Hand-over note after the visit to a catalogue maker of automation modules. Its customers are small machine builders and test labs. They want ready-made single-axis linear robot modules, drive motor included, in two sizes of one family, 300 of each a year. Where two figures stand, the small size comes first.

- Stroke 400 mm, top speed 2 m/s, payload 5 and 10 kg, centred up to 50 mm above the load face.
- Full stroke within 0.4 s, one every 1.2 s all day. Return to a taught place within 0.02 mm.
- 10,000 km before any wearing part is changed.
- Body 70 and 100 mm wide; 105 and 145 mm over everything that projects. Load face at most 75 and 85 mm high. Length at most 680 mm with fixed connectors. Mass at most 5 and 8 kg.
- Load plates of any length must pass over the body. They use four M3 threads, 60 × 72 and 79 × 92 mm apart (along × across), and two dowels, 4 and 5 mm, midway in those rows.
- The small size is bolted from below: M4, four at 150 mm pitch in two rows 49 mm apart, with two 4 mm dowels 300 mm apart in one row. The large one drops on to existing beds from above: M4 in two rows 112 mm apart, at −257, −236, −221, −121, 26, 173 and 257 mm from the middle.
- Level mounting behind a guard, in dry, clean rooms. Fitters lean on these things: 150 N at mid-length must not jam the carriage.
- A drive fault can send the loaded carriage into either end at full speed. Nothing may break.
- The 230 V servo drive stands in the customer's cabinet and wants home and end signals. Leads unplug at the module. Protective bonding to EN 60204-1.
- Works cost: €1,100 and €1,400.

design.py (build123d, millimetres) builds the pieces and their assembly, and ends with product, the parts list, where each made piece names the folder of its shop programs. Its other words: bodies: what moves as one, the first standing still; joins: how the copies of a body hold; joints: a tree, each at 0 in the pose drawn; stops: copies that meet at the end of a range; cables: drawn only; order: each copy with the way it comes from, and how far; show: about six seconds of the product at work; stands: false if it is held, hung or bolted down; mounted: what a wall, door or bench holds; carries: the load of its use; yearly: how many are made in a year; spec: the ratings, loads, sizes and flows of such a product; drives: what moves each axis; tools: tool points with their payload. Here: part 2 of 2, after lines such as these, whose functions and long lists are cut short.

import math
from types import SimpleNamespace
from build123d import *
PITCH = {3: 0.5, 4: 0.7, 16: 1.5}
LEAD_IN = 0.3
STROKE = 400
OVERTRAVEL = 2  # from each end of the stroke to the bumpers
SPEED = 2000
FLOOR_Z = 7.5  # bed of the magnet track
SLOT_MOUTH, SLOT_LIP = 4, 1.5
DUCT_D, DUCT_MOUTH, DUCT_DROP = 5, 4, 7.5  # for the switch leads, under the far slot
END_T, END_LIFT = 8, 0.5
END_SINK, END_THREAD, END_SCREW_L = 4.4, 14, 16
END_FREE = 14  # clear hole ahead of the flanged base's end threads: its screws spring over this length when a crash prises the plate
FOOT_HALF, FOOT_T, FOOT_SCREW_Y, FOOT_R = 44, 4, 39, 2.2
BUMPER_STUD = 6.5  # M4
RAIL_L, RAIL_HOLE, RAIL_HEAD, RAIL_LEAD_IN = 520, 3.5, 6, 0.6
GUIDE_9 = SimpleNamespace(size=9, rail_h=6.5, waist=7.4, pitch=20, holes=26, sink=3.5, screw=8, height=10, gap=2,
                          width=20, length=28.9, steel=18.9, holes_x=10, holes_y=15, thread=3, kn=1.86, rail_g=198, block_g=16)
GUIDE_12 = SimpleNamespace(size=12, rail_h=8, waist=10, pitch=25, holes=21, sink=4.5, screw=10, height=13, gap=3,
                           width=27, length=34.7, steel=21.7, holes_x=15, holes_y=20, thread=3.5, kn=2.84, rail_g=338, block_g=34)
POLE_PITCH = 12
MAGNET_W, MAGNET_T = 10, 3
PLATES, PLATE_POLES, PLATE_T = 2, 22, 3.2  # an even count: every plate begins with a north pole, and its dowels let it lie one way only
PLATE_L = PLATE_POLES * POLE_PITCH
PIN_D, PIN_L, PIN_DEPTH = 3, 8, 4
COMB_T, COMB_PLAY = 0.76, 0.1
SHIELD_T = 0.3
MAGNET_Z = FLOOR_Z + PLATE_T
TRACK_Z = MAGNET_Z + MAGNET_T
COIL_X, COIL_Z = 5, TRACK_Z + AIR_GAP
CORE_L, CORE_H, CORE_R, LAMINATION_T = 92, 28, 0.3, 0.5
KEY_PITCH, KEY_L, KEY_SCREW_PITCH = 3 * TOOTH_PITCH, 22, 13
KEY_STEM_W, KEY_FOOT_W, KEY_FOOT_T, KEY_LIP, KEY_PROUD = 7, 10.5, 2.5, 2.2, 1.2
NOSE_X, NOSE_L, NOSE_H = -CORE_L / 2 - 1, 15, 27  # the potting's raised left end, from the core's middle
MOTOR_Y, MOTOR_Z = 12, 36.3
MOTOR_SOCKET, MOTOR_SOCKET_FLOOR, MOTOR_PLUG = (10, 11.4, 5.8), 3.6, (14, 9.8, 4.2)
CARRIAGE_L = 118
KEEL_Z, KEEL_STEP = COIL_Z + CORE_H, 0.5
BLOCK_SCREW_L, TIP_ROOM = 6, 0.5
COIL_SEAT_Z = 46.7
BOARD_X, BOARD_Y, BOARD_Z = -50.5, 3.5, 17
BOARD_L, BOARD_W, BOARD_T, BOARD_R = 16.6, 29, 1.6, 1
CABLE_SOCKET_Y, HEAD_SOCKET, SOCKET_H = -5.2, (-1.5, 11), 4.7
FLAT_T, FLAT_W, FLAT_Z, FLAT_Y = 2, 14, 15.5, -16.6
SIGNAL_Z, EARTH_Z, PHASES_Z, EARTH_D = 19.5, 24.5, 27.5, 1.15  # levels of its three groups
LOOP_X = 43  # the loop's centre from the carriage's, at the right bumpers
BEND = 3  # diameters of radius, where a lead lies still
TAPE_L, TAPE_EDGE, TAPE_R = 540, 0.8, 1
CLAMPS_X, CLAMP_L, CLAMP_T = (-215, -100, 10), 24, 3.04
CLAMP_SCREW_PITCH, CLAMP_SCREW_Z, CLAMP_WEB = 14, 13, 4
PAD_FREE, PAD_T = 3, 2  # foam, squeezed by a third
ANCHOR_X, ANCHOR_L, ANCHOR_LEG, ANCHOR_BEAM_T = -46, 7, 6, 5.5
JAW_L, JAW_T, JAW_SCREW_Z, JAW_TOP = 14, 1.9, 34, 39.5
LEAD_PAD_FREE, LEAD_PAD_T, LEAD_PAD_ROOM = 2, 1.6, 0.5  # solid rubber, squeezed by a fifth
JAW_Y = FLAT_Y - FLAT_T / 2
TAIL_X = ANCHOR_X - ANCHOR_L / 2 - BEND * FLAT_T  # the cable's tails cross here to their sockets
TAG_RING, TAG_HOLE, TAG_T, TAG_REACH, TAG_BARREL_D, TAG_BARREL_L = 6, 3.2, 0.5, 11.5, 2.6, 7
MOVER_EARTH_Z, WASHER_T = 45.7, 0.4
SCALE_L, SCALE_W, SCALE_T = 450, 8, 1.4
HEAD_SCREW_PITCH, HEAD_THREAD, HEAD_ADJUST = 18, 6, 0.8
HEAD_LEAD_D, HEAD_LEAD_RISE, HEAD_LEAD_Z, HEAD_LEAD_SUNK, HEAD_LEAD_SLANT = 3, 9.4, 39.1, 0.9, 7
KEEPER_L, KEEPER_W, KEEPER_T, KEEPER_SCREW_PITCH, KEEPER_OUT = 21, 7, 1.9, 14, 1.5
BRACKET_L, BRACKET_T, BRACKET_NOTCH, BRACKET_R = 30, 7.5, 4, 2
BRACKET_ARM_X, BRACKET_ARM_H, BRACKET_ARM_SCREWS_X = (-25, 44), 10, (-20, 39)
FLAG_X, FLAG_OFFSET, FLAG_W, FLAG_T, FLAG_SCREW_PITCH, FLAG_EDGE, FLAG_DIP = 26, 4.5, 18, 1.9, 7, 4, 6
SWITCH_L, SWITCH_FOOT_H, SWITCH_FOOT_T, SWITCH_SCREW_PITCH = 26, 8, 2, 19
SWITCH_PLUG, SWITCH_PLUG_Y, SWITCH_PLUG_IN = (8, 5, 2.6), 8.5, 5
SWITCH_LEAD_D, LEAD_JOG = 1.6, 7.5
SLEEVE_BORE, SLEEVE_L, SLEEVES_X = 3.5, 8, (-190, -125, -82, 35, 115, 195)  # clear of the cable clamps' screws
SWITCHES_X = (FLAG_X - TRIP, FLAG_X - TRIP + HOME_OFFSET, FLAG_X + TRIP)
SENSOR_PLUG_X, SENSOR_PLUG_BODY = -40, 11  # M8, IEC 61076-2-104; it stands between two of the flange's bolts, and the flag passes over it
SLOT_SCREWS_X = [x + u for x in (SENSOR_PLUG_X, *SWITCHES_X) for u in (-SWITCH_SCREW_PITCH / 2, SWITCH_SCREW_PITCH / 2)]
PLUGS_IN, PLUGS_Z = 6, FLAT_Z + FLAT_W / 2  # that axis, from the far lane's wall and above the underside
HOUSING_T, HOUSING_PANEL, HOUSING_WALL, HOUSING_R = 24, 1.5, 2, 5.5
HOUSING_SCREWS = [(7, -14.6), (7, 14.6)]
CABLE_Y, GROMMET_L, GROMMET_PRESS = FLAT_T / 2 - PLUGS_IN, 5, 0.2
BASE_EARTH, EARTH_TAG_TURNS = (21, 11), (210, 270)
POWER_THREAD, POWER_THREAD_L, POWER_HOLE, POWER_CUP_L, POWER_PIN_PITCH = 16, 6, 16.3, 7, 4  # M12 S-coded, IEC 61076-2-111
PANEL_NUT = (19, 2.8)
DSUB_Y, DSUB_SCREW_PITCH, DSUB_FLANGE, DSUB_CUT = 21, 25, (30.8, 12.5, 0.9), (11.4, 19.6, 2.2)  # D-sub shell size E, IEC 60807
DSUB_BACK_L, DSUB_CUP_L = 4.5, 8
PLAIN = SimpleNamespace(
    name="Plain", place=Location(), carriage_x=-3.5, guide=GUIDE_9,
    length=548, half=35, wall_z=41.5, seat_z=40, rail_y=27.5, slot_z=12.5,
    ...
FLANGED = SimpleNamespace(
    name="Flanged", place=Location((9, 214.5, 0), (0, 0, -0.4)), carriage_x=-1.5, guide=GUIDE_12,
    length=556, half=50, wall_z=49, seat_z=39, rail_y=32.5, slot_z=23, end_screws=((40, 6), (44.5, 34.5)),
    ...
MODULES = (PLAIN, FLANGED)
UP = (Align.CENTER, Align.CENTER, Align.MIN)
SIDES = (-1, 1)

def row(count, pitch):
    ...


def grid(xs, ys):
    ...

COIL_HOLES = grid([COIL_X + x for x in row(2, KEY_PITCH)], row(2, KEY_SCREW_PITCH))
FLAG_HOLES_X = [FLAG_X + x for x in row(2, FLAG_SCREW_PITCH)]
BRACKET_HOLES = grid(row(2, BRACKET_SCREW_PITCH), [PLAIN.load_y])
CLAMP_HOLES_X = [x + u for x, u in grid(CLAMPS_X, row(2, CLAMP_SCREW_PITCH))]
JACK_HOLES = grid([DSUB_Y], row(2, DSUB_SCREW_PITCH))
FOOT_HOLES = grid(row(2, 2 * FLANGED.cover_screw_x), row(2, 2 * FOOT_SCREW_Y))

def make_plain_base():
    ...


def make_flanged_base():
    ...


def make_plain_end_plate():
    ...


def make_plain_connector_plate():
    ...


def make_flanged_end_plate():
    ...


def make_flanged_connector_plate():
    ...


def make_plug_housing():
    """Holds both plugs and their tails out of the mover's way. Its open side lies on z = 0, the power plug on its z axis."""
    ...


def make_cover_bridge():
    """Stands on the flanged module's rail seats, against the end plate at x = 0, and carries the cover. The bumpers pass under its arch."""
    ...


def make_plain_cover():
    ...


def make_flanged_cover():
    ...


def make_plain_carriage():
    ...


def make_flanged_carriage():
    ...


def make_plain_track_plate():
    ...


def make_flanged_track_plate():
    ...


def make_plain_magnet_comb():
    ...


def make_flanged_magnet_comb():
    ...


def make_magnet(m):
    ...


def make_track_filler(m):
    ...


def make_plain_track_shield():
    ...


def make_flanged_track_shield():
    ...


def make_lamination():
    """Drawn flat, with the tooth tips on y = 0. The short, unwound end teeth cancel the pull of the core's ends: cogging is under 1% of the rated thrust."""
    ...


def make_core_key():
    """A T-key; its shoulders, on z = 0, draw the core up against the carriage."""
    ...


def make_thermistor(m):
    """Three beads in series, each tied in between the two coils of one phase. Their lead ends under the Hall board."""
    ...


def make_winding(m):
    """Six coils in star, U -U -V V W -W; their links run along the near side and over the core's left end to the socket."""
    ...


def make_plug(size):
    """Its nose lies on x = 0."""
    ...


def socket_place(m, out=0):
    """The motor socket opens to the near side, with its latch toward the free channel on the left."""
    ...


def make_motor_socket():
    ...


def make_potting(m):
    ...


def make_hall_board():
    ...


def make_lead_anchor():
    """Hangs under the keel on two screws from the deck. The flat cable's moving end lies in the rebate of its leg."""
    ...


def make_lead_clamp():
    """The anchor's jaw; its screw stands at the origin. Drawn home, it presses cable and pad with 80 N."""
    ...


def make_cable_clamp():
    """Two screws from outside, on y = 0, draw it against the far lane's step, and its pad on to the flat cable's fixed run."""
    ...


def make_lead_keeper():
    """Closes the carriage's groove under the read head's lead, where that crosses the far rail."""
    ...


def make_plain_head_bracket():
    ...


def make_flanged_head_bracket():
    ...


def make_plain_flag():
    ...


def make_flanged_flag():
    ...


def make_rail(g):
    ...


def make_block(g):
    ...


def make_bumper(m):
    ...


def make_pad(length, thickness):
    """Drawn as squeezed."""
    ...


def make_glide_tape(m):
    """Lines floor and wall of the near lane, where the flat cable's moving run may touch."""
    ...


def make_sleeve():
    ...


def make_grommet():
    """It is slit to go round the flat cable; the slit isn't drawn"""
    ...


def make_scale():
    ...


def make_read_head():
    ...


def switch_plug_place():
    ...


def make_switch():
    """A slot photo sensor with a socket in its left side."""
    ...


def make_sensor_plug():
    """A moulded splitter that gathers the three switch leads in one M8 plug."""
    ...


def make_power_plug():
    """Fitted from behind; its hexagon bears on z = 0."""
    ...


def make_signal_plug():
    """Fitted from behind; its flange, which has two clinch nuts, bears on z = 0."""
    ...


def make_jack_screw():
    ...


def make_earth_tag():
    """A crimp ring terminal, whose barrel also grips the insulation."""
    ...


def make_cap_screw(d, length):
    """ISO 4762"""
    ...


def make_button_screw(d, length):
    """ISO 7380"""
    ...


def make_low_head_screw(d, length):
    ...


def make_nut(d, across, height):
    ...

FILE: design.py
def make_toothed_washer():
    """DIN 6797 A 3.2"""
    outside, teeth, notch = 6, 6, (1.6, 0.9)
    with BuildPart() as part:
        with BuildSketch():
            Circle(outside / 2)
            Circle(TAG_HOLE / 2, mode=Mode.SUBTRACT)
            with PolarLocations(outside / 2, teeth):
                Rectangle(*notch, mode=Mode.SUBTRACT)
        extrude(amount=WASHER_T)
    return part.part


def make_dowel_pin():
    """ISO 2338"""
    with BuildPart() as part:
        Cylinder(PIN_D / 2, PIN_L, align=UP)
        chamfer(part.edges().filter_by(GeomType.CIRCLE), LEAD_IN)
    return part.part


# Places

OUTWARD, FAR, NEAR = (0, 90, 90), (-90, 0, 0), (90, 0, 0)  # turn a piece's z to +x, +y and -y


def fixed(m, x=0, y=0, z=0, turn=(0, 0, 0)):
    return m.place * Location((x, y, z), turn)


def moving(m, x=0, y=0, z=0, turn=(0, 0, 0)):
    return fixed(m, m.carriage_x + x, y, z, turn)


def at_end(m, end, x=0, y=0, z=0, turn=(0, 0, 0)):
    """From the base's right (1) or left (-1) end face, with x pointing outward."""
    return fixed(m, end * m.length / 2, turn=(0, 0, 90 - 90 * end)) * Location((x, y, z), turn)


def at_plugs(m, y=0, z=0, out=0, turn=0):
    """From the power plug's axis on the connector plate's outer face: toward the near side, up and outward."""
    return at_end(m, -1, END_T) * Plane.YZ.location * Location((m.plugs_y + y, PLUGS_Z + z, out), (0, 0, turn))


def at_mover_earth(m, out=0):
    """On the carriage's left end; the terminal points down."""
    return moving(m) * Plane((-CARRIAGE_L / 2 - out, 0, MOVER_EARTH_Z), x_dir=(0, 0, -1), z_dir=(-1, 0, 0)).location


def magnet_places(m):
    """Every other magnet lies upside down, so that the poles alternate."""
    return [fixed(m, x, 0, MAGNET_Z + MAGNET_T / 2, (180 * (i % 2), 0, 0)) for i, x in enumerate(row(PLATES * PLATE_POLES, POLE_PITCH))]


def bumper_places(m):
    return [at_end(m, end, 0, y, z, (0, -90, 0)) for end in SIDES for y, z in m.bumper_holes]


def sheets(m):
    return round(m.stack / LAMINATION_T)


if __name__ == "__main__":
    P, F = PLAIN, FLANGED
    rail_9, rail_12, block_9, block_12 = make_rail(GUIDE_9), make_rail(GUIDE_12), make_block(GUIDE_9), make_block(GUIDE_12)
    plain_plate, plain_magnet, plain_filler, plain_bumper = make_plain_track_plate(), make_magnet(P), make_track_filler(P), make_bumper(P)
    flanged_plate, flanged_magnet, flanged_filler, flanged_bumper = make_flanged_track_plate(), make_magnet(F), make_track_filler(F), make_bumper(F)
    plain_comb, plain_shield, plain_cover_screw = make_plain_magnet_comb(), make_plain_track_shield(), make_low_head_screw(P.cover_screw, P.cover_screw_l)
    flanged_comb, flanged_shield, flanged_cover_screw = make_flanged_magnet_comb(), make_flanged_track_shield(), make_low_head_screw(F.cover_screw, F.cover_screw_l)
    bridge, lamination, core_key, hall_board, housing = make_cover_bridge(), make_lamination(), make_core_key(), make_hall_board(), make_plug_housing()
    lead_anchor, lead_clamp, cable_clamp, lead_keeper = make_lead_anchor(), make_lead_clamp(), make_cable_clamp(), make_lead_keeper()
    scale_tape, read_head, switch, earth_tag, washer = make_scale(), make_read_head(), make_switch(), make_earth_tag(), make_toothed_washer()
    power_plug, signal_plug, sensor_plug, jack_screw = make_power_plug(), make_signal_plug(), make_sensor_plug(), make_jack_screw()
    motor_socket, motor_plug, switch_plug = make_motor_socket(), make_plug(MOTOR_PLUG), make_plug(SWITCH_PLUG)
    cable_pad, lead_pad, sleeve, grommet = make_pad(CLAMP_L, PAD_T), make_pad(ANCHOR_L, LEAD_PAD_T), make_sleeve(), make_grommet()
    nut, panel_nut, dowel_pin = make_nut(3, 5.5, 2.4), make_nut(POWER_THREAD, *PANEL_NUT), make_dowel_pin()
    m3 = {length: make_cap_screw(3, length) for length in (6, 8, 10, 12, 30)}
    m4 = {length: make_cap_screw(4, length) for length in (12, END_SCREW_L, END_SCREW_L + END_FREE)}
    button = {length: make_button_screw(3, length) for length in (6, 8, 10)}
    button_m4 = make_button_screw(4, 8)

    assembly = Compound(children=[
        fixed(P) * make_plain_base(),  # Plain base-1
        at_end(P, 1) * make_plain_end_plate(),  # Plain end plate-1
        at_end(P, -1) * make_plain_connector_plate(),  # Plain connector plate-1
        fixed(P) * make_plain_cover(),  # Plain cover-1
        *[fixed(P, x, y, P.top_z) * plain_cover_screw for x, y in P.cover_holes],  # Plain cover screw
        *[place * plain_bumper for place in bumper_places(P)],  # Plain bumper
        *[fixed(P, 0, s * P.rail_y, P.seat_z) * rail_9 for s in SIDES],  # Plain rail
        *[fixed(P, x, y, P.seat_z + GUIDE_9.rail_h - GUIDE_9.sink) * m3[GUIDE_9.screw] for x, y in P.rail_holes],  # Plain rail screw
        *[fixed(P, x, 0, FLOOR_Z) * plain_plate for x in row(PLATES, PLATE_L)],  # Plain track plate
        *[fixed(P, x, 0, MAGNET_Z) * plain_comb for x in row(PLATES, PLATE_L)],  # Plain magnet comb
        *[place * plain_magnet for place in magnet_places(P)],  # Plain magnet
        *[fixed(P, x, 0, MAGNET_Z + COMB_T) * plain_filler for x in row(PLATES, PLATE_L)],  # Plain track filler
        *[fixed(P, x, 0, TRACK_Z) * plain_shield for x in row(PLATES, PLATE_L)],  # Plain track shield
        fixed(P) * make_glide_tape(P),  # Plain glide tape-1
        moving(P) * make_plain_carriage(),  # Plain carriage-1
        *[moving(P, x, y, P.seat_z) * block_9 for x, y in P.blocks],  # Plain guide block
        moving(P, COIL_X, 0, COIL_Z) * make_winding(P),  # Plain winding-1
        moving(P, COIL_X, 0, COIL_Z) * make_thermistor(P),  # Plain thermistor-1
        moving(P, COIL_X, 0, COIL_Z) * make_potting(P),  # Plain potting-1
        moving(P, z=P.head_z) * make_plain_head_bracket(),  # Plain head bracket-1
        moving(P, FLAG_X, P.half + FLAG_OFFSET + FLAG_T, P.flag_z, NEAR) * make_plain_flag(),  # Plain flag-1

        fixed(F) * make_flanged_base(),  # Flanged base-1
        at_end(F, 1) * make_flanged_end_plate(),  # Flanged end plate-1
        at_end(F, -1) * make_flanged_connector_plate(),  # Flanged connector plate-1
        *[at_end(F, end) * bridge for end in SIDES],  # Cover bridge
        *[fixed(F, x, y, F.seat_z + FOOT_T) * m4[12] for x, y in FOOT_HOLES],  # Bridge screw
        fixed(F) * make_flanged_cover(),  # Flanged cover-1
        *[fixed(F, x, y, F.top_z) * flanged_cover_screw for x, y in F.cover_holes],  # Flanged cover screw
        *[place * flanged_bumper for place in bumper_places(F)],  # Flanged bumper
        *[fixed(F, 0, s * F.rail_y, F.seat_z) * rail_12 for s in SIDES],  # Flanged rail
        *[fixed(F, x, y, F.seat_z + GUIDE_12.rail_h - GUIDE_12.sink) * m3[GUIDE_12.screw] for x, y in F.rail_holes],  # Flanged rail screw
        *[fixed(F, x, 0, FLOOR_Z) * flanged_plate for x in row(PLATES, PLATE_L)],  # Flanged track plate
        *[fixed(F, x, 0, MAGNET_Z) * flanged_comb for x in row(PLATES, PLATE_L)],  # Flanged magnet comb
        *[place * flanged_magnet for place in magnet_places(F)],  # Flanged magnet
        *[fixed(F, x, 0, MAGNET_Z + COMB_T) * flanged_filler for x in row(PLATES, PLATE_L)],  # Flanged track filler
        *[fixed(F, x, 0, TRACK_Z) * flanged_shield for x in row(PLATES, PLATE_L)],  # Flanged track shield
        fixed(F) * make_glide_tape(F),  # Flanged glide tape-1
        moving(F) * make_flanged_carriage(),  # Flanged carriage-1
        *[moving(F, x, y, F.seat_z) * block_12 for x, y in F.blocks],  # Flanged guide block
        moving(F, COIL_X, 0, COIL_Z) * make_winding(F),  # Flanged winding-1
        moving(F, COIL_X, 0, COIL_Z) * make_thermistor(F),  # Flanged thermistor-1
        moving(F, COIL_X, 0, COIL_Z) * make_potting(F),  # Flanged potting-1
        moving(F, z=F.head_z) * make_flanged_head_bracket(),  # Flanged head bracket-1
        moving(F, FLAG_X, F.half + FLAG_OFFSET + FLAG_T, F.flag_z, NEAR) * make_flanged_flag(),  # Flanged flag-1

        *[at_end(P, end, END_T - END_SINK, y, z, OUTWARD) * m4[END_SCREW_L] for end in SIDES for y, z in P.end_holes],  # End screw
        *[at_end(F, end, END_T - END_SINK, y, z, OUTWARD) * m4[END_SCREW_L + END_FREE] for end in SIDES for y, z in F.end_holes],  # Flanged end screw
        *[fixed(m, x, y, FLOOR_Z - PIN_DEPTH) * dowel_pin for m in MODULES for x, y in m.pin_holes],  # Track dowel
        *[fixed(m, x, y, MAGNET_Z + COMB_T) * button[10] for m in MODULES for x, y in m.track_holes],  # Track screw
        *[fixed(m, x, m.step_y, CLAMP_SCREW_Z, NEAR) * cable_clamp for m in MODULES for x in CLAMPS_X],  # Cable clamp
        *[fixed(m, x, m.step_y, FLAT_Z) * cable_pad for m in MODULES for x in CLAMPS_X],  # Cable pad
        *[fixed(m, x, m.lane_y + CLAMP_WEB, CLAMP_SCREW_Z, FAR) * m3[12] for m in MODULES for x in CLAMP_HOLES_X],  # Cable clamp screw
        *[moving(m, x, y, m.block_seat_z) * m3[BLOCK_SCREW_L] for m in MODULES for x, y in m.block_holes],  # Block screw
        *[moving(m, COIL_X, y + LAMINATION_T / 2, COIL_Z, NEAR) * lamination for m in MODULES for y in row(sheets(m), LAMINATION_T)],  # Lamination
        *[moving(m, COIL_X + x, 0, KEEL_Z - KEY_LIP) * core_key for m in MODULES for x in row(2, KEY_PITCH)],  # Core key
        *[moving(m, x, y, COIL_SEAT_Z) * button_m4 for m in MODULES for x, y in COIL_HOLES],  # Core screw
        *[moving(m, COIL_X, 0, COIL_Z) * socket_place(m) * motor_socket for m in MODULES],  # Motor socket
        *[moving(m, COIL_X, 0, COIL_Z) * socket_place(m, MOTOR_SOCKET_FLOOR) * motor_plug for m in MODULES],  # Motor plug
        *[moving(m, BOARD_X, m.board_y + BOARD_Y, BOARD_Z) * hall_board for m in MODULES],  # Hall board
        *[moving(m, ANCHOR_X, m.board_y) * lead_anchor for m in MODULES],  # Lead anchor
        *[moving(m, x, y, COIL_SEAT_Z) * button[10] for m in MODULES for x, y in m.anchor_holes],  # Anchor screw
        *[moving(m, ANCHOR_X, m.board_y + JAW_Y, JAW_SCREW_Z, NEAR) * lead_clamp for m in MODULES],  # Lead clamp
        *[moving(m, ANCHOR_X, m.board_y + JAW_Y + FLAT_T, FLAT_Z) * lead_pad for m in MODULES],  # Lead pad
        *[moving(m, ANCHOR_X, m.board_y + JAW_Y + ANCHOR_LEG, JAW_SCREW_Z, FAR) * button[8] for m in MODULES],  # Clamp screw
        *[fixed(m, 0, m.half, m.scale_z) * scale_tape for m in MODULES],  # Scale
        *[moving(m, 0, m.head_y, m.head_z) * read_head for m in MODULES],  # Read head
        *[moving(m, x, m.head_y, m.head_z + BRACKET_T) * m3[12] for m in MODULES for x in row(2, HEAD_SCREW_PITCH)],  # Head screw
        *[moving(m, 0, m.rail_y + KEEPER_OUT, m.block_z - KEEPER_T) * lead_keeper for m in MODULES],  # Lead keeper
        *[moving(m, x, y, m.block_seat_z) * m3[6] for m in MODULES for x, y in m.keeper_holes],  # Keeper screw
        *[moving(P, x, y, P.block_seat_z) * m3[10] for x, y in BRACKET_HOLES],  # Bracket screw
        *[moving(F, x, F.half + FLAG_OFFSET, F.flag_z, FAR) * m3[10] for x in BRACKET_ARM_SCREWS_X],  # Bracket screw
        *[moving(m, x, m.half + FLAG_OFFSET + FLAG_T, m.flag_z, FAR) * button[6] for m in MODULES for x in FLAG_HOLES_X],  # Flag screw
        *[fixed(m, x, m.half, m.slot_z) * switch for m in MODULES for x in SWITCHES_X],  # Photo switch
        *[fixed(m, x, m.half, m.slot_z) * switch_plug_place() * switch_plug for m in MODULES for x in SWITCHES_X],  # Switch plug
        *[fixed(m, SENSOR_PLUG_X, m.half, m.slot_z) * sensor_plug for m in MODULES],  # Sensor plug
        *[fixed(m, x, m.half - DUCT_D / 2, m.slot_z - DUCT_DROP, OUTWARD) * sleeve for m in MODULES for x in SLEEVES_X],  # Lead sleeve
        *[fixed(m, x, m.half + SWITCH_FOOT_T, m.slot_z, FAR) * m3[6] for m in MODULES for x in SLOT_SCREWS_X],  # Switch screw
        *[fixed(m, x, m.half - SLOT_LIP, m.slot_z, NEAR) * nut for m in MODULES for x in SLOT_SCREWS_X],  # Slot nut
        *[at_plugs(m, out=-END_T) * grommet for m in MODULES],  # Cable grommet
        *[at_plugs(m) * housing for m in MODULES],  # Plug housing
        *[at_plugs(m, y, z, HOUSING_T + WASHER_T) * m3[30] for m in MODULES for y, z in HOUSING_SCREWS],  # Housing screw
        *[at_plugs(m, out=HOUSING_T - HOUSING_PANEL) * power_plug for m in MODULES],  # Power plug
        *[at_plugs(m, out=HOUSING_T) * panel_nut for m in MODULES],  # Panel nut
        *[at_plugs(m, DSUB_Y, 0, HOUSING_T - HOUSING_PANEL, 90) * signal_plug for m in MODULES],  # Signal plug
        *[at_plugs(m, y, z, HOUSING_T) * jack_screw for m in MODULES for y, z in JACK_HOLES],  # Jack screw
        *[at_mover_earth(m) * earth_tag for m in MODULES],  # Earth tag
        *[at_plugs(m, *BASE_EARTH, i * TAG_T, turn) * earth_tag for m in MODULES for i, turn in enumerate(EARTH_TAG_TURNS)],  # Earth tag
        *[at_mover_earth(m, TAG_T) * washer for m in MODULES],  # Toothed washer
        *[at_plugs(m, *BASE_EARTH, 2 * TAG_T) * washer for m in MODULES],  # Toothed washer
        *[at_plugs(m, y, z, HOUSING_T) * washer for m in MODULES for y, z in HOUSING_SCREWS],  # Toothed washer
        *[at_mover_earth(m, TAG_T + WASHER_T) * button[6] for m in MODULES],  # Earth screw
        *[at_plugs(m, *BASE_EARTH, 2 * TAG_T + WASHER_T) * button[6] for m in MODULES],  # Earth screw
    ])


# The product

X, Y, Z = Vector(1, 0, 0), Vector(0, 1, 0), Vector(0, 0, 1)


def own(m, piece, count=1):
    """The copies of a piece that only this module has."""
    return [f"{m.name} {piece}-{i + 1}" for i in range(count)]


def shared(m, piece, count=1, skip=0):
    """This module's copies of a piece that both have."""
    return [f"{piece}-{skip + (m is FLANGED) * count + i + 1}" for i in range(count)]


def laminations(m):
    return [f"Lamination-{(m is FLANGED) * sheets(PLAIN) + i + 1}" for i in range(sheets(m))]


def mover(m):
    return f"{m.name.lower()} mover"


def axis(m):
    return f"{m.name.lower()} axis"


def way(m, direction):
    return list((m.place * Location(direction)).position - m.place.position)


def travel(m):
    return [end * (STROKE / 2 + OVERTRAVEL) - m.carriage_x for end in SIDES]


def made(name, material, finish):
    return {name: {"folder": name.lower().replace(" ", "_"), "material": material, "finish": finish}}


def thread(male, d, x, y, start, end):
    return {"male": male, "d": d, "pitch": PITCH[d], "from": [x, y, start], "to": [x, y, end]}


def module_pieces(m):
    g, n = m.guide, m.name
    guide = f"profile rail and carriage miniature {g.size}, standard, {RAIL_L} long, {g.kn} kN"
    return {
        **made(f"{n} base", "aluminium 6063-T6", ANODISED),
        **made(f"{n} cover", "aluminium 6063-T6", ANODISED),
        **made(f"{n} end plate", "aluminium 6061-T6", ANODISED),
        **made(f"{n} connector plate", "aluminium 6061-T6", ANODISED),
        **made(f"{n} carriage", "aluminium 6061-T6", ANODISED),
        **made(f"{n} head bracket", "aluminium 6061-T6", ANODISED),
        **made(f"{n} track plate", "mild steel S235", "nickel"),
        **made(f"{n} magnet comb", "stainless steel 304", "stainless steel"),
        **made(f"{n} track shield", "stainless steel 304", "stainless steel"),
        **made(f"{n} flag", "stainless steel 304", "stainless steel"),
        f"{n} rail": {"bought": guide, "material": "bearing steel", "finish": "ground steel", "grams": g.rail_g},
        f"{n} guide block": {"bought": guide, "material": "bearing steel", "finish": "ground steel", "grams": g.block_g,
                             "threads": [thread(False, 3, x, y, g.height, g.height - g.thread) for x, y in grid(row(2, g.holes_x), row(2, g.holes_y))]},
        f"{n} rail screw": {"bought": f"ISO4762 M3x{g.screw}", "finish": "stainless steel"},
        f"{n} magnet": {"bought": f"neodymium block magnet N42SH {m.stack} x {MAGNET_W} x {MAGNET_T}", "material": "NdFeB", "finish": "nickel",
                        "grams": round(m.stack * MAGNET_W * MAGNET_T * 0.0075, 1)},
        # Wire and resins are bought in bulk; the maker winds and casts them in place
        f"{n} winding": {"bought": f"enamelled copper wire 0.5, class H, on aramid slot liner: linear motor winding, 6 x 220 turns, {m.amps} A",
                         "material": "copper", "finish": "copper", "grams": m.winding_g},
        f"{n} potting": {"bought": "epoxy potting resin, class H", "material": "epoxy resin", "finish": "black plastic"},
        f"{n} track filler": {"bought": "epoxy filling resin", "material": "epoxy resin", "finish": "black plastic"},
        f"{n} thermistor": {"bought": "triple PTC thermistor DIN 44082, 120 C, with reinforced insulation", "material": "ceramic", "finish": "blue plastic", "grams": 0.6},
        f"{n} glide tape": {"bought": f"self-adhesive UHMW-PE glide tape {SHIELD_T} thick, {TAPE_L} long", "material": "UHMW-PE", "finish": "black plastic"},
        f"{n} bumper": {"bought": f"polyurethane bumper {m.bumper_d} x {m.bumper_l} with M4 stud, 95 Shore A", "material": "polyurethane rubber",
                        "finish": "#b4501e plastic", "grams": round(1 + m.bumper_d ** 2 * m.bumper_l / 1000), "threads": [thread(True, 4, 0, 0, 0, -BUMPER_STUD)]},
        f"{n} cover screw": {"bought": f"ultra-low head socket screw M{m.cover_screw}x{m.cover_screw_l}", "material": "stainless steel", "finish": "stainless steel",
                             "threads": [thread(True, m.cover_screw, 0, 0, 0, -m.cover_screw_l)]},
    }


def bumpers(m):
    """The left end's and the right end's."""
    count = len(m.bumper_holes)
    return own(m, "bumper", 2 * count)[:count], own(m, "bumper", 2 * count)[count:]


def mover_copies(m):
    return [*(c for piece in ("carriage", "winding", "thermistor", "potting", "head bracket", "flag") for c in own(m, piece)),
            *own(m, "guide block", 4), *laminations(m), *shared(m, "Block screw", 16), *shared(m, "Core screw", 4),
            *(c for piece in ("Core key", "Head screw", "Bracket screw", "Keeper screw", "Flag screw") for c in shared(m, piece, 2)),
            *(c for piece in ("Motor socket", "Hall board", "Read head", "Lead keeper") for c in shared(m, piece))]


def cable_end_copies(m):
    """What comes on to the mover with the flat cable."""
    return [*shared(m, "Anchor screw", 2),
            *(c for piece in ("Motor plug", "Lead anchor", "Lead clamp", "Lead pad", "Clamp screw", "Earth tag", "Toothed washer", "Earth screw") for c in shared(m, piece))]


def module_joins(m):
    (body,), (potting,), (winding,), (thermistor,) = own(m, "base"), own(m, "potting"), own(m, "winding"), own(m, "thermistor")
    plates, fillers, core = own(m, "track plate", PLATES), own(m, "track filler", PLATES), laminations(m)
    glued = [*((magnet, plates[i // PLATE_POLES]) for i, magnet in enumerate(own(m, "magnet", PLATES * PLATE_POLES))),
             *zip(own(m, "magnet comb", PLATES), plates), *zip(fillers, own(m, "magnet comb", PLATES)), *zip(own(m, "track shield", PLATES), fillers),
             *zip(core, core[1:]), *((piece, body) for piece in shared(m, "Scale") + own(m, "glide tape") + shared(m, "Lead sleeve", len(SLEEVES_X))),
             *zip(shared(m, "Cable pad", len(CLAMPS_X)), shared(m, "Cable clamp", len(CLAMPS_X))), (*shared(m, "Lead pad"), *shared(m, "Lead anchor"))]
    glued += [(piece, potting) for piece in (core[0], core[-1], winding, thermistor, *shared(m, "Motor socket"), *shared(m, "Hall board"))]
    pressed = [(pin, body) for pin in shared(m, "Track dowel", len(m.pin_holes))]
    latched = zip(shared(m, "Motor plug") + shared(m, "Switch plug", 3), shared(m, "Motor socket") + shared(m, "Photo switch", 3))
    return [*([*pair, "glue"] for pair in glued), *([*pair, "press"] for pair in pressed), *([*pair, "snap"] for pair in latched),
            [thermistor, *shared(m, "Hall board"), "solder"]]


def module_order(m):
    def put(copies, direction, distance=30):
        return {"put": copies, "from": way(m, direction), "travel": distance}

    def group(name, steps, direction, distance):
        return [{"group": f"{m.name} {name}", "steps": steps}, put([f"@{m.name} {name}"], direction, distance)]

    def halves(copies):
        return copies[:len(copies) // 2], copies[len(copies) // 2:]

    # The far rail's screws are only snug here, and are tightened behind the mover once it has aligned that rail
    steps = [put(own(m, "base"), Z), put(shared(m, "Track dowel", len(m.pin_holes)), Z, 50),
             {"put": own(m, "glide tape"), "path": [way(m, 15 * Y), way(m, 50 * Z)]}, put(shared(m, "Scale"), Y),
             put(own(m, "rail", 2), Z), put(own(m, "rail screw", len(m.rail_holes)), Z)]

    # The mover is finished on the bench, where the read head is plugged in, and runs on to the rails before any magnet is in the base.
    core = laminations(m)
    coil_unit, fit_coil_unit = group("coil unit", [
        {"put": core[:1]}, *(put([sheet], Y, 10) for sheet in core[1:]), put(shared(m, "Core key", 2), Y, 40),
        {"put": own(m, "winding"), "in_place": "wound"}, put(own(m, "thermistor"), Y, 50), put(shared(m, "Hall board"), -X), put(shared(m, "Motor socket"), -X),
        {"put": own(m, "potting"), "in_place": "poured"}], -Z, 30)
    encoder, fit_encoder = group("encoder", [{"put": own(m, "head bracket")}, put(shared(m, "Read head"), -Z), put(shared(m, "Head screw", 2), Z)], Y, 30)
    steps += [coil_unit, encoder, *group("mover", [
        {"put": own(m, "carriage")}, fit_coil_unit, put(shared(m, "Core screw", 4), Z, 40),
        fit_encoder, put(shared(m, "Bracket screw", 2), Z if m is PLAIN else Y), put(shared(m, "Lead keeper"), -Z, 40), put(shared(m, "Keeper screw", 2), Z),
        put(own(m, "guide block", 4)[:2], -X, 40), put(own(m, "guide block", 4)[2:], X, 40), put(shared(m, "Block screw", 16), Z),
        put(own(m, "flag"), Y), put(shared(m, "Flag screw", 2), Y)], -X, 370)]

    # Each half of the track is laid and screwed down with the mover parked over the other half.
    for i, side in enumerate(SIDES):
        plate, comb, filler, shield = (own(m, piece, PLATES)[i] for piece in ("track plate", "magnet comb", "track filler", "track shield"))
        track, lay_track = group(f"track {i + 1}", [{"put": [plate]}, put([comb], Z), put(halves(own(m, "magnet", PLATES * PLATE_POLES))[i], Z),
                                                    {"put": [filler], "in_place": "poured"}], Z, 60)
        parked = {copy: way(m, -side * STROKE / 4 * X) for copy in mover_copies(m)}
        screws = halves(shared(m, "Track screw", len(m.track_holes)))[i]
        steps += [track, *({**step, "aside": parked} for step in (lay_track, put(screws, Z, 60), put([shield], Z, 60)))]

    nuts = shared(m, "Slot nut", len(SLOT_SCREWS_X))
    steps += [put(nuts[:-2], -X, 270), put(nuts[-2:], X, 120)]

    # The flat cable gets all its plugs and terminals on the bench. Its small end is threaded through the connector plate's window,
    # and it is laid round the mover before the clamps go in; cables have no steps here
    for i, (clamp, pad) in enumerate(zip(shared(m, "Cable clamp", len(CLAMPS_X)), shared(m, "Cable pad", len(CLAMPS_X)))):
        steps += group(f"clamp {i + 1}", [{"put": [clamp]}, put([pad], Y)], X, 520)
    steps += [put(shared(m, "Cable clamp screw", len(CLAMP_HOLES_X)), Y),
              *group("anchor", [{"put": shared(m, "Lead anchor")}, put(shared(m, "Lead pad"), -Y), put(shared(m, "Lead clamp"), -Y), put(shared(m, "Clamp screw"), Y)], -X, 260),
              put(shared(m, "Anchor screw", 2), Z, 40), {"put": shared(m, "Motor plug"), "path": [way(m, -8 * Y), way(m, -30 * X), way(m, 40 * Z)]},
              put(shared(m, "Earth tag"), -X), put(shared(m, "Toothed washer"), -X), put(shared(m, "Earth screw"), -X)]

    # The switch leads follow the cable clamps, whose screws pass the flanged module's duct on their way in.
    steps += [put(shared(m, "Lead sleeve", len(SLEEVES_X)), X, 520),
              put(shared(m, "Photo switch", 3) + shared(m, "Sensor plug"), Y), put(shared(m, "Switch screw", len(nuts)), Y), put(shared(m, "Switch plug", 3), -X, 12)]

    if m is FLANGED:
        steps += [put(["Cover bridge-1", "Cover bridge-2"], Z, 40), put([f"Bridge screw-{i + 1}" for i in range(len(FOOT_HOLES))], Z, 50)]
    end_screws = shared(m, "End screw", 8) if m is PLAIN else own(m, "end screw", 8)
    for side, plate, pads, screws in zip(SIDES, ("connector plate", "end plate"), bumpers(m), halves(end_screws)):
        steps += [*group(f"{plate} and bumpers", [{"put": own(m, plate)}, put(pads, -side * X)], side * X, 40), put(screws, side * X)]
    steps += [put(shared(m, "Cable grommet"), -X),
              *(put([copy], -X) for copy in shared(m, "Earth tag", 2, skip=2) + shared(m, "Toothed washer", skip=2) + shared(m, "Earth screw", skip=2)),
              *group("plugs", [{"put": shared(m, "Plug housing")}, put(shared(m, "Power plug") + shared(m, "Signal plug"), X, 50),
                               put(shared(m, "Panel nut"), -X), put(shared(m, "Jack screw", 2), -X)], -X, 30),
              put(shared(m, "Toothed washer", 2, skip=4), -X), put(shared(m, "Housing screw", 2), -X, 40)]
    return steps + [put(own(m, "cover"), Z), put(own(m, "cover screw", 4), Z)]


def bent(body, place, d, *corners):
    """A lead's points along these corners, each of them rounded."""
    corners = [(place * Location(corner)).position for corner in corners]
    ways = [(b - a).normalized() for a, b in zip(corners, corners[1:])]
    points = [(corners[0], ways[0])]
    for corner, before, after in zip(corners[1:], ways, ways[1:]):
        reach = BEND * d * math.tan(math.radians(before.get_angle(after) / 2))
        points += [(corner - before * reach, before), (corner + after * reach, after)]
    points.append((corners[-1], ways[-1]))
    return [[body, list(point), list(along)] for i, (point, along) in enumerate(points) if i == 0 or (point - points[i - 1][0]).length > 0.2]


def cable(d, colour, points):
    return {"d": d, "finish": f"{colour} plastic", "through": points}

def flat_cable(m):
    """Its three groups, from their plugs on the mover round the loop to the plug housing; then the housing's earth link."""
    near, far = m.board_y + FLAT_Y, m.lane_y - FLAT_T / 2
    loop_x, r, pin = STROKE / 2 + OVERTRAVEL + LOOP_X, (far - near) / 2, POWER_PIN_PITCH / 2
    cups, tail, barrel = HOUSING_T - HOUSING_PANEL - POWER_CUP_L, BEND * FLAT_T, TAG_BARREL_D / 2

    def run(d, colour, z, start, end):
        arc = [["frame", list(fixed(m, loop_x + r * math.sin(a), near + r - r * math.cos(a), z).position), way(m, (math.cos(a), math.sin(a), 0))]
               for a in map(math.radians, range(0, 181, 45))]
        return cable(d, colour, [*bent(mover(m), moving(m, y=m.board_y), d, *start, (start[-1][0], FLAT_Y, z), (LOOP_X - FLAT_W, FLAT_Y, z)), *arc,
                                 *bent("frame", at_plugs(m), d, (CABLE_Y, z - PLUGS_Z, -END_T), (CABLE_Y, z - PLUGS_Z, end[0]), *end[1:])])

    def mouth(i, beyond=0):
        return (Location((*BASE_EARTH, i * TAG_T), (0, 0, EARTH_TAG_TURNS[i])) * Pos(TAG_REACH + beyond, 0, barrel)).position

    plug_y, socket_y, socket_z = MOTOR_Y - MOTOR_SOCKET_FLOOR - MOTOR_PLUG[0], BOARD_Y + CABLE_SOCKET_Y, BOARD_Z + BOARD_T + SOCKET_H
    tag_x, turn, link = -CARRIAGE_L / 2 - barrel, mouth(1, BEND * EARTH_D), cups - BEND * EARTH_D
    return [run(FLAT_T, "orange", PHASES_Z, [(TAIL_X, plug_y, MOTOR_Z), (TAIL_X, plug_y - 4, MOTOR_Z)], [0, (-pin, 0, cups - FLAT_T), (-pin, 0, cups)]),
            run(EARTH_D, "green", EARTH_Z, [(tag_x, -m.board_y, MOVER_EARTH_Z - TAG_REACH), (tag_x, -m.board_y, EARTH_Z)], [barrel, mouth(0, FLAT_T), mouth(0)]),
            run(FLAT_T, "light grey", SIGNAL_Z, [(TAIL_X, socket_y, socket_z), (TAIL_X, socket_y, socket_z + tail), (TAIL_X, FLAT_Y + 5, socket_z + tail)],
                [tail, (DSUB_Y, 0, tail), (DSUB_Y, 0, HOUSING_T - HOUSING_PANEL - DSUB_CUP_L)]),
            cable(EARTH_D, "green", bent("frame", at_plugs(m), EARTH_D, mouth(1), turn, (turn.X, turn.Y, link), (pin, -pin, link), (pin, -pin, cups)))]


def head_lead(m):
    """Up from the read head, through the carriage's groove, down beside the keel and along the potting's groove to the Hall board."""
    top, groove_y, nose = m.head_z + HEAD_LEAD_RISE, m.potting_half - HEAD_LEAD_SUNK, COIL_X + NOSE_X + NOSE_L
    side_y, x, y = max(groove_y, m.datum_y + HEAD_LEAD_D / 2), BOARD_X + HEAD_SOCKET[0], m.board_y + BOARD_Y + HEAD_SOCKET[1]
    socket_z, slant = BOARD_Z + BOARD_T + SOCKET_H, HEAD_LEAD_SLANT if m is PLAIN else 0
    return cable(HEAD_LEAD_D, "black", bent(mover(m), moving(m), HEAD_LEAD_D, (0, m.head_y, m.head_z), (0, m.head_y, top), (0, side_y, top),
                                            (-slant, side_y, HEAD_LEAD_Z), (nose + 12, side_y, HEAD_LEAD_Z), (nose + 2, groove_y, HEAD_LEAD_Z),
                                            (x, groove_y, HEAD_LEAD_Z), (x, y, socket_z + 4), (x, y, socket_z)))


def switch_leads(m):
    """From each switch's plug along the duct to the sensor plug. The two left ones turn back into the duct, and lie side by side in it."""
    out, low, entry_z, pitch = m.half + SWITCH_PLUG_Y, m.slot_z - DUCT_DROP, m.slot_z - SWITCH_FOOT_H / 2, SLEEVE_BORE / 2
    cables = []
    for x, inward in zip(SWITCHES_X, (pitch, 0, 0)):
        side = math.copysign(1, x - SENSOR_PLUG_X)
        plug, end, jog = x + switch_plug_place().position.X - SWITCH_PLUG[0], SENSOR_PLUG_X + side * SENSOR_PLUG_BODY / 2, side * LEAD_JOG
        y, entry_y = m.half - (DUCT_D - pitch) / 2 - inward, out - inward
        cables.append(cable(SWITCH_LEAD_D, "dark grey", bent(
            "frame", fixed(m), SWITCH_LEAD_D, (plug, out, m.slot_z), (plug - LEAD_JOG, out, m.slot_z), (plug - 2 * LEAD_JOG, out, low),
            (plug - 2 * LEAD_JOG - max(jog, 0), y, low),
            (end + 4 * jog, y, low), (end + 2 * jog, entry_y, low), (end + jog, entry_y, entry_z), (end, entry_y, entry_z))))
    return cables


ANODISED = "anodised aluminium"

product = {
    "name": "Linear motor robot axes, plain and flanged",
    "yearly": 300,
    "pieces": {
        **module_pieces(PLAIN),
        **module_pieces(FLANGED),
        **made("Cover bridge", "aluminium 6061-T6", ANODISED),
        **made("Lamination", "electrical steel M400-50A", "steel"),
        **made("Core key", "mild steel S235", "zinc steel"),
        **made("Hall board", "FR4", "green plastic"),
        **made("Plug housing", "aluminium 6061-T6", ANODISED),
        **made("Lead anchor", "aluminium 6061-T6", ANODISED),
        **made("Lead clamp", "stainless steel 304", "stainless steel"),
        **made("Cable clamp", "stainless steel 304", "stainless steel"),
        **made("Lead keeper", "stainless steel 304", "stainless steel"),
        "Motor socket": {"bought": "connector header, 3 shrouded pins at 3 mm, keyed, 600 V, 5 A", "material": "PA66", "finish": "white plastic", "grams": 0.8},
        "Motor plug": {"bought": "connector plug, 3 crimp contacts at 3 mm, keyed and latched, 600 V, 5 A", "material": "PA66", "finish": "white plastic", "grams": 0.8},
        "Switch plug": {"bought": "connector plug, 3 crimp contacts at 1 mm, keyed and latched, 50 V, 1 A", "material": "PA66", "finish": "white plastic", "grams": 0.1},
        "Sensor plug": {"bought": "moulded three-way sensor splitter with M8 connector, 5 pins, 30 V, 1 A", "material": "TPU", "finish": "black plastic", "grams": 5},
        "Cable pad": {"bought": f"self-adhesive silicone foam strip, firm, {FLAT_W} x {PAD_FREE}, {CLAMP_L} long", "material": "silicone foam", "finish": "grey rubber"},
        "Lead pad": {"bought": f"self-adhesive rubber strip, 40 Shore A, {FLAT_W} x {LEAD_PAD_FREE}, {ANCHOR_L} long", "material": "silicone rubber", "finish": "grey rubber"},
        "Cable grommet": {"bought": f"slit grommet for flat cable {FLAT_W} x {FLAT_T}", "material": "rubber EPDM", "finish": "black rubber"},
        "Lead sleeve": {"bought": f"silicone sleeve {DUCT_D} x {SLEEVE_BORE}, {SLEEVE_L} long", "material": "silicone rubber", "finish": "black rubber"},
        "Scale": {"bought": f"self-adhesive magnetic scale tape {SCALE_W} x {SCALE_T}, 2 mm poles, {SCALE_L} long", "material": "ferrite on steel",
                  "finish": "dark grey plastic", "grams": 23},
        "Read head": {"bought": "magnetic linear encoder read head, 1 um, RS-422, 5 V 0.3 W, with screened lead and plug", "material": "zinc", "finish": "black paint", "grams": 15,
                      "threads": [thread(False, 3, x, 0, 0, -HEAD_THREAD) for x in row(2, HEAD_SCREW_PITCH)]},
        "Photo switch": {"bought": "slot photo sensor, T shape, NPN, 24 V 0.4 W, with three-pin socket", "material": "PBT", "finish": "black plastic", "grams": 3},
        "Power plug": {"bought": "circular connector M12 S, 3 pins and earth, panel plug M16 x 1.5, rear mount, 630 V, 12 A", "material": "brass, nickel plated",
                       "finish": "nickel", "grams": 18, "threads": [thread(True, POWER_THREAD, 0, 0, 0, POWER_THREAD_L)]},
        "Panel nut": {"bought": "thin panel nut M16x1.5, hexagon 19, 2.8 thick, brass", "material": "brass", "finish": "nickel", "grams": 3.1,
                      "threads": [thread(False, POWER_THREAD, 0, 0, 0, PANEL_NUT[1])]},
        "Signal plug": {"bought": "D-sub connector HD15, panel plug with solder cups and M3 clinch nuts, 60 V, 3 A", "material": "steel, tinned", "finish": "tinned",
                        "grams": 7, "threads": [thread(False, 3, x, 0, 0, -DSUB_BACK_L) for x in row(2, DSUB_SCREW_PITCH)]},
        "Jack screw": {"bought": "D-sub jack screw M3 x 6, 5 across flats", "material": "brass, nickel plated", "finish": "nickel", "grams": 1,
                       "threads": [thread(True, 3, 0, 0, 0, -6)]},
        "Earth tag": {"bought": "crimp ring terminal M3 with insulation grip, 0.2-0.5 mm2", "material": "copper, tinned", "finish": "tinned", "grams": 0.3},
        # Screws and studs in metal are set with medium thread locker, which isn't listed as a join; the earth screws have toothed washers instead
        "Bridge screw": {"bought": "ISO4762 M4x12", "finish": "stainless steel"},
        "End screw": {"bought": f"ISO4762 M4x{END_SCREW_L}", "finish": "zinc steel"},  # class 10.9, tightened to 2.5 N m
        "Flanged end screw": {"bought": f"ISO4762 M4x{END_SCREW_L + END_FREE}", "finish": "zinc steel"},  # class 12.9, zinc flake, tightened to 2.5 N m
        "Block screw": {"bought": "ISO4762 M3x6"},  # 2.5 and 3 deep in the hardened blocks, all that their threads allow
        "Core screw": {"bought": "ISO7380 M4x8"},
        "Track screw": {"bought": "ISO7380 M3x10", "finish": "stainless steel"},
        "Track dowel": {"bought": "ISO2338 3x8"},
        "Anchor screw": {"bought": "ISO7380 M3x10"},
        "Clamp screw": {"bought": "ISO7380 M3x8"},
        "Cable clamp screw": {"bought": "ISO4762 M3x12"},
        "Keeper screw": {"bought": "ISO4762 M3x6"},
        "Housing screw": {"bought": "ISO4762 M3x30", "finish": "stainless steel"},
        "Head screw": {"bought": "ISO4762 M3x12"},
        "Bracket screw": {"bought": "ISO4762 M3x10"},
        "Flag screw": {"bought": "ISO7380 M3x6"},
        "Earth screw": {"bought": "ISO7380 M3x6"},
        "Toothed washer": {"bought": "toothed lock washer DIN 6797 A 3.2", "material": "spring steel", "finish": "zinc steel", "grams": 0.05},
        "Switch screw": {"bought": "ISO4762 M3x6"},
        "Slot nut": {"bought": "ISO4032 M3"},
    },
    "bodies": {"frame": [], **{mover(m): mover_copies(m) + cable_end_copies(m) for m in MODULES}},
    "joins": [join for m in MODULES for join in module_joins(m)],
    "joints": [{"name": axis(m), "type": "slide", "on": "frame", "moves": mover(m), "at": list(moving(m, z=m.block_z).position),
                "axis": way(m, X), "range": travel(m)} for m in MODULES],
    # The drive's position limits brake inside the stroke; the limit switches only mark its ends. On a trip or a power cut the drive shorts the winding.
    # If all that fails, the bumpers take the rated load at full speed: 12 J in 4.2 of their 13 (plain), 23 J in 5.9 of their 17 (flanged).
    # The balls then stay on the rails, the blocks under their static rating, and coil, board and leads clear of the end plates.
    "stops": [{"joint": axis(m), "at": at, "between": [*own(m, "carriage"), bumper]} for m in MODULES for at, pads in zip(travel(m), bumpers(m)) for bumper in pads],
    # Direct drive: 37.5 N/A (plain) and 58 N/A (flanged); peak thrust takes 4.6 and 4.9 A. There is no brake: the axes lie level.
    # A phase has 2.6 and 3.5 ohm. Rated thrust loses 17 and 26 W cold, which warm the carriage by about 35 and 40 K.
    "drives": [{"joint": axis(m), "by": [f"{m.name} magnet-{PLATES * PLATE_POLES // 2}", *own(m, "winding")],
                "rated": m.thrust, "peak": m.peak, "speed": SPEED, "brake": False} for m in MODULES],
    "tools": [{"on": own(m, "carriage")[0], "at": list(moving(m, z=m.wing_z).position), "payload_kg": m.payload} for m in MODULES],
    # Each module has its own servo drive in a cabinet, which is left out. Its two-channel stop button brakes the axis and cuts the motor by safe torque off.
    # Flat cable: bought high-flex cable 14 x 2 in a PUR jacket, with a cambered stainless band that keeps its runs straight. Three phases and earth
    #   (0.25 mm2, ETFE, 600 V) lie in one screen, six signal pairs (0.05 mm2) in another; the screens end on the plugs' shells, and each tail keeps its sleeve.
    #   Its loop has a radius of 21 (plain) or 28 (flanged), over ten times its thickness, and rolls at half the mover's speed from x = 43 to 245.
    # Motor rail: the drive's three phases, 230 V, 1.6 A, 4.9 A for one second, behind its line fuse and its I2t limit:
    #   power plug (12 A), orange group of the flat cable, motor plug and socket (600 V, 5 A), winding.
    # Earth: power plug, green link to the stud on the connector plate, and from there the flat cable's green core to the stud on the carriage.
    #   Base, end plate, housing, bridges and cover are bonded to it by their screws, whose seats and threads are masked in anodising;
    #   toothed washers bite into the housing as well.
    # 5 V rail: the drive's feedback port, 0.1 A: signal plug, grey group of the flat cable, latched socket J1 of the Hall board.
    #   Read head: black screened 8-core lead to latched socket J2; A, B, Z and the screen go on through J1 to the drive's encoder input.
    #   Hall latches: on the board, filtered, to the drive's commutation input. Thermistors: soldered to the board, filtered, to the drive's temperature input.
    # Service, with the cover off: all three plugs and the earth stud of the mover face the open channel at its left end.
    #   The flat cable comes out without soldering, once anchor, cable clamps and plug housing are unscrewed. A switch is changed from outside.
    "cables": [lead for m in MODULES for lead in (*flat_cable(m), head_lead(m), *switch_leads(m))],
    "order": [step for m in MODULES for step in module_order(m)],
    "show": [{"move": {axis(PLAIN): 200, axis(FLANGED): -195}, "seconds": 1},
             {"move": {axis(PLAIN): -195, axis(FLANGED): 200}, "seconds": 1.5},
             {"move": {axis(PLAIN): -65, axis(FLANGED): 70}, "seconds": 0.8},
             {"move": {axis(PLAIN): 65, axis(FLANGED): -60}, "seconds": 0.8},
             {"move": {axis(PLAIN): 195, axis(FLANGED): -190}, "seconds": 0.8},
             {"move": {axis(PLAIN): 0, axis(FLANGED): 0}, "seconds": 1.1}],
    "carries": [{"on": own(m, "carriage"), "newtons": 10 * m.payload} for m in MODULES],
    # The wings can crush a finger against the end plates: each module is bolted down behind its machine's guard.
    "stands": False,
    "mounted": ["Plain base-1", "Flanged base-1"],
    "spec": {"grams": 11400,
             "volts": 230,
             # Payload, and the magnetic pull with a margin: at the drawn air gap it is 335 and 520 N, which gives the blocks a life of over 60000 km.
             "loads": [{"on": own(m, "carriage")[0], "newtons": m.pull + 10 * m.payload, "way": way(m, -Z)} for m in MODULES]},
}
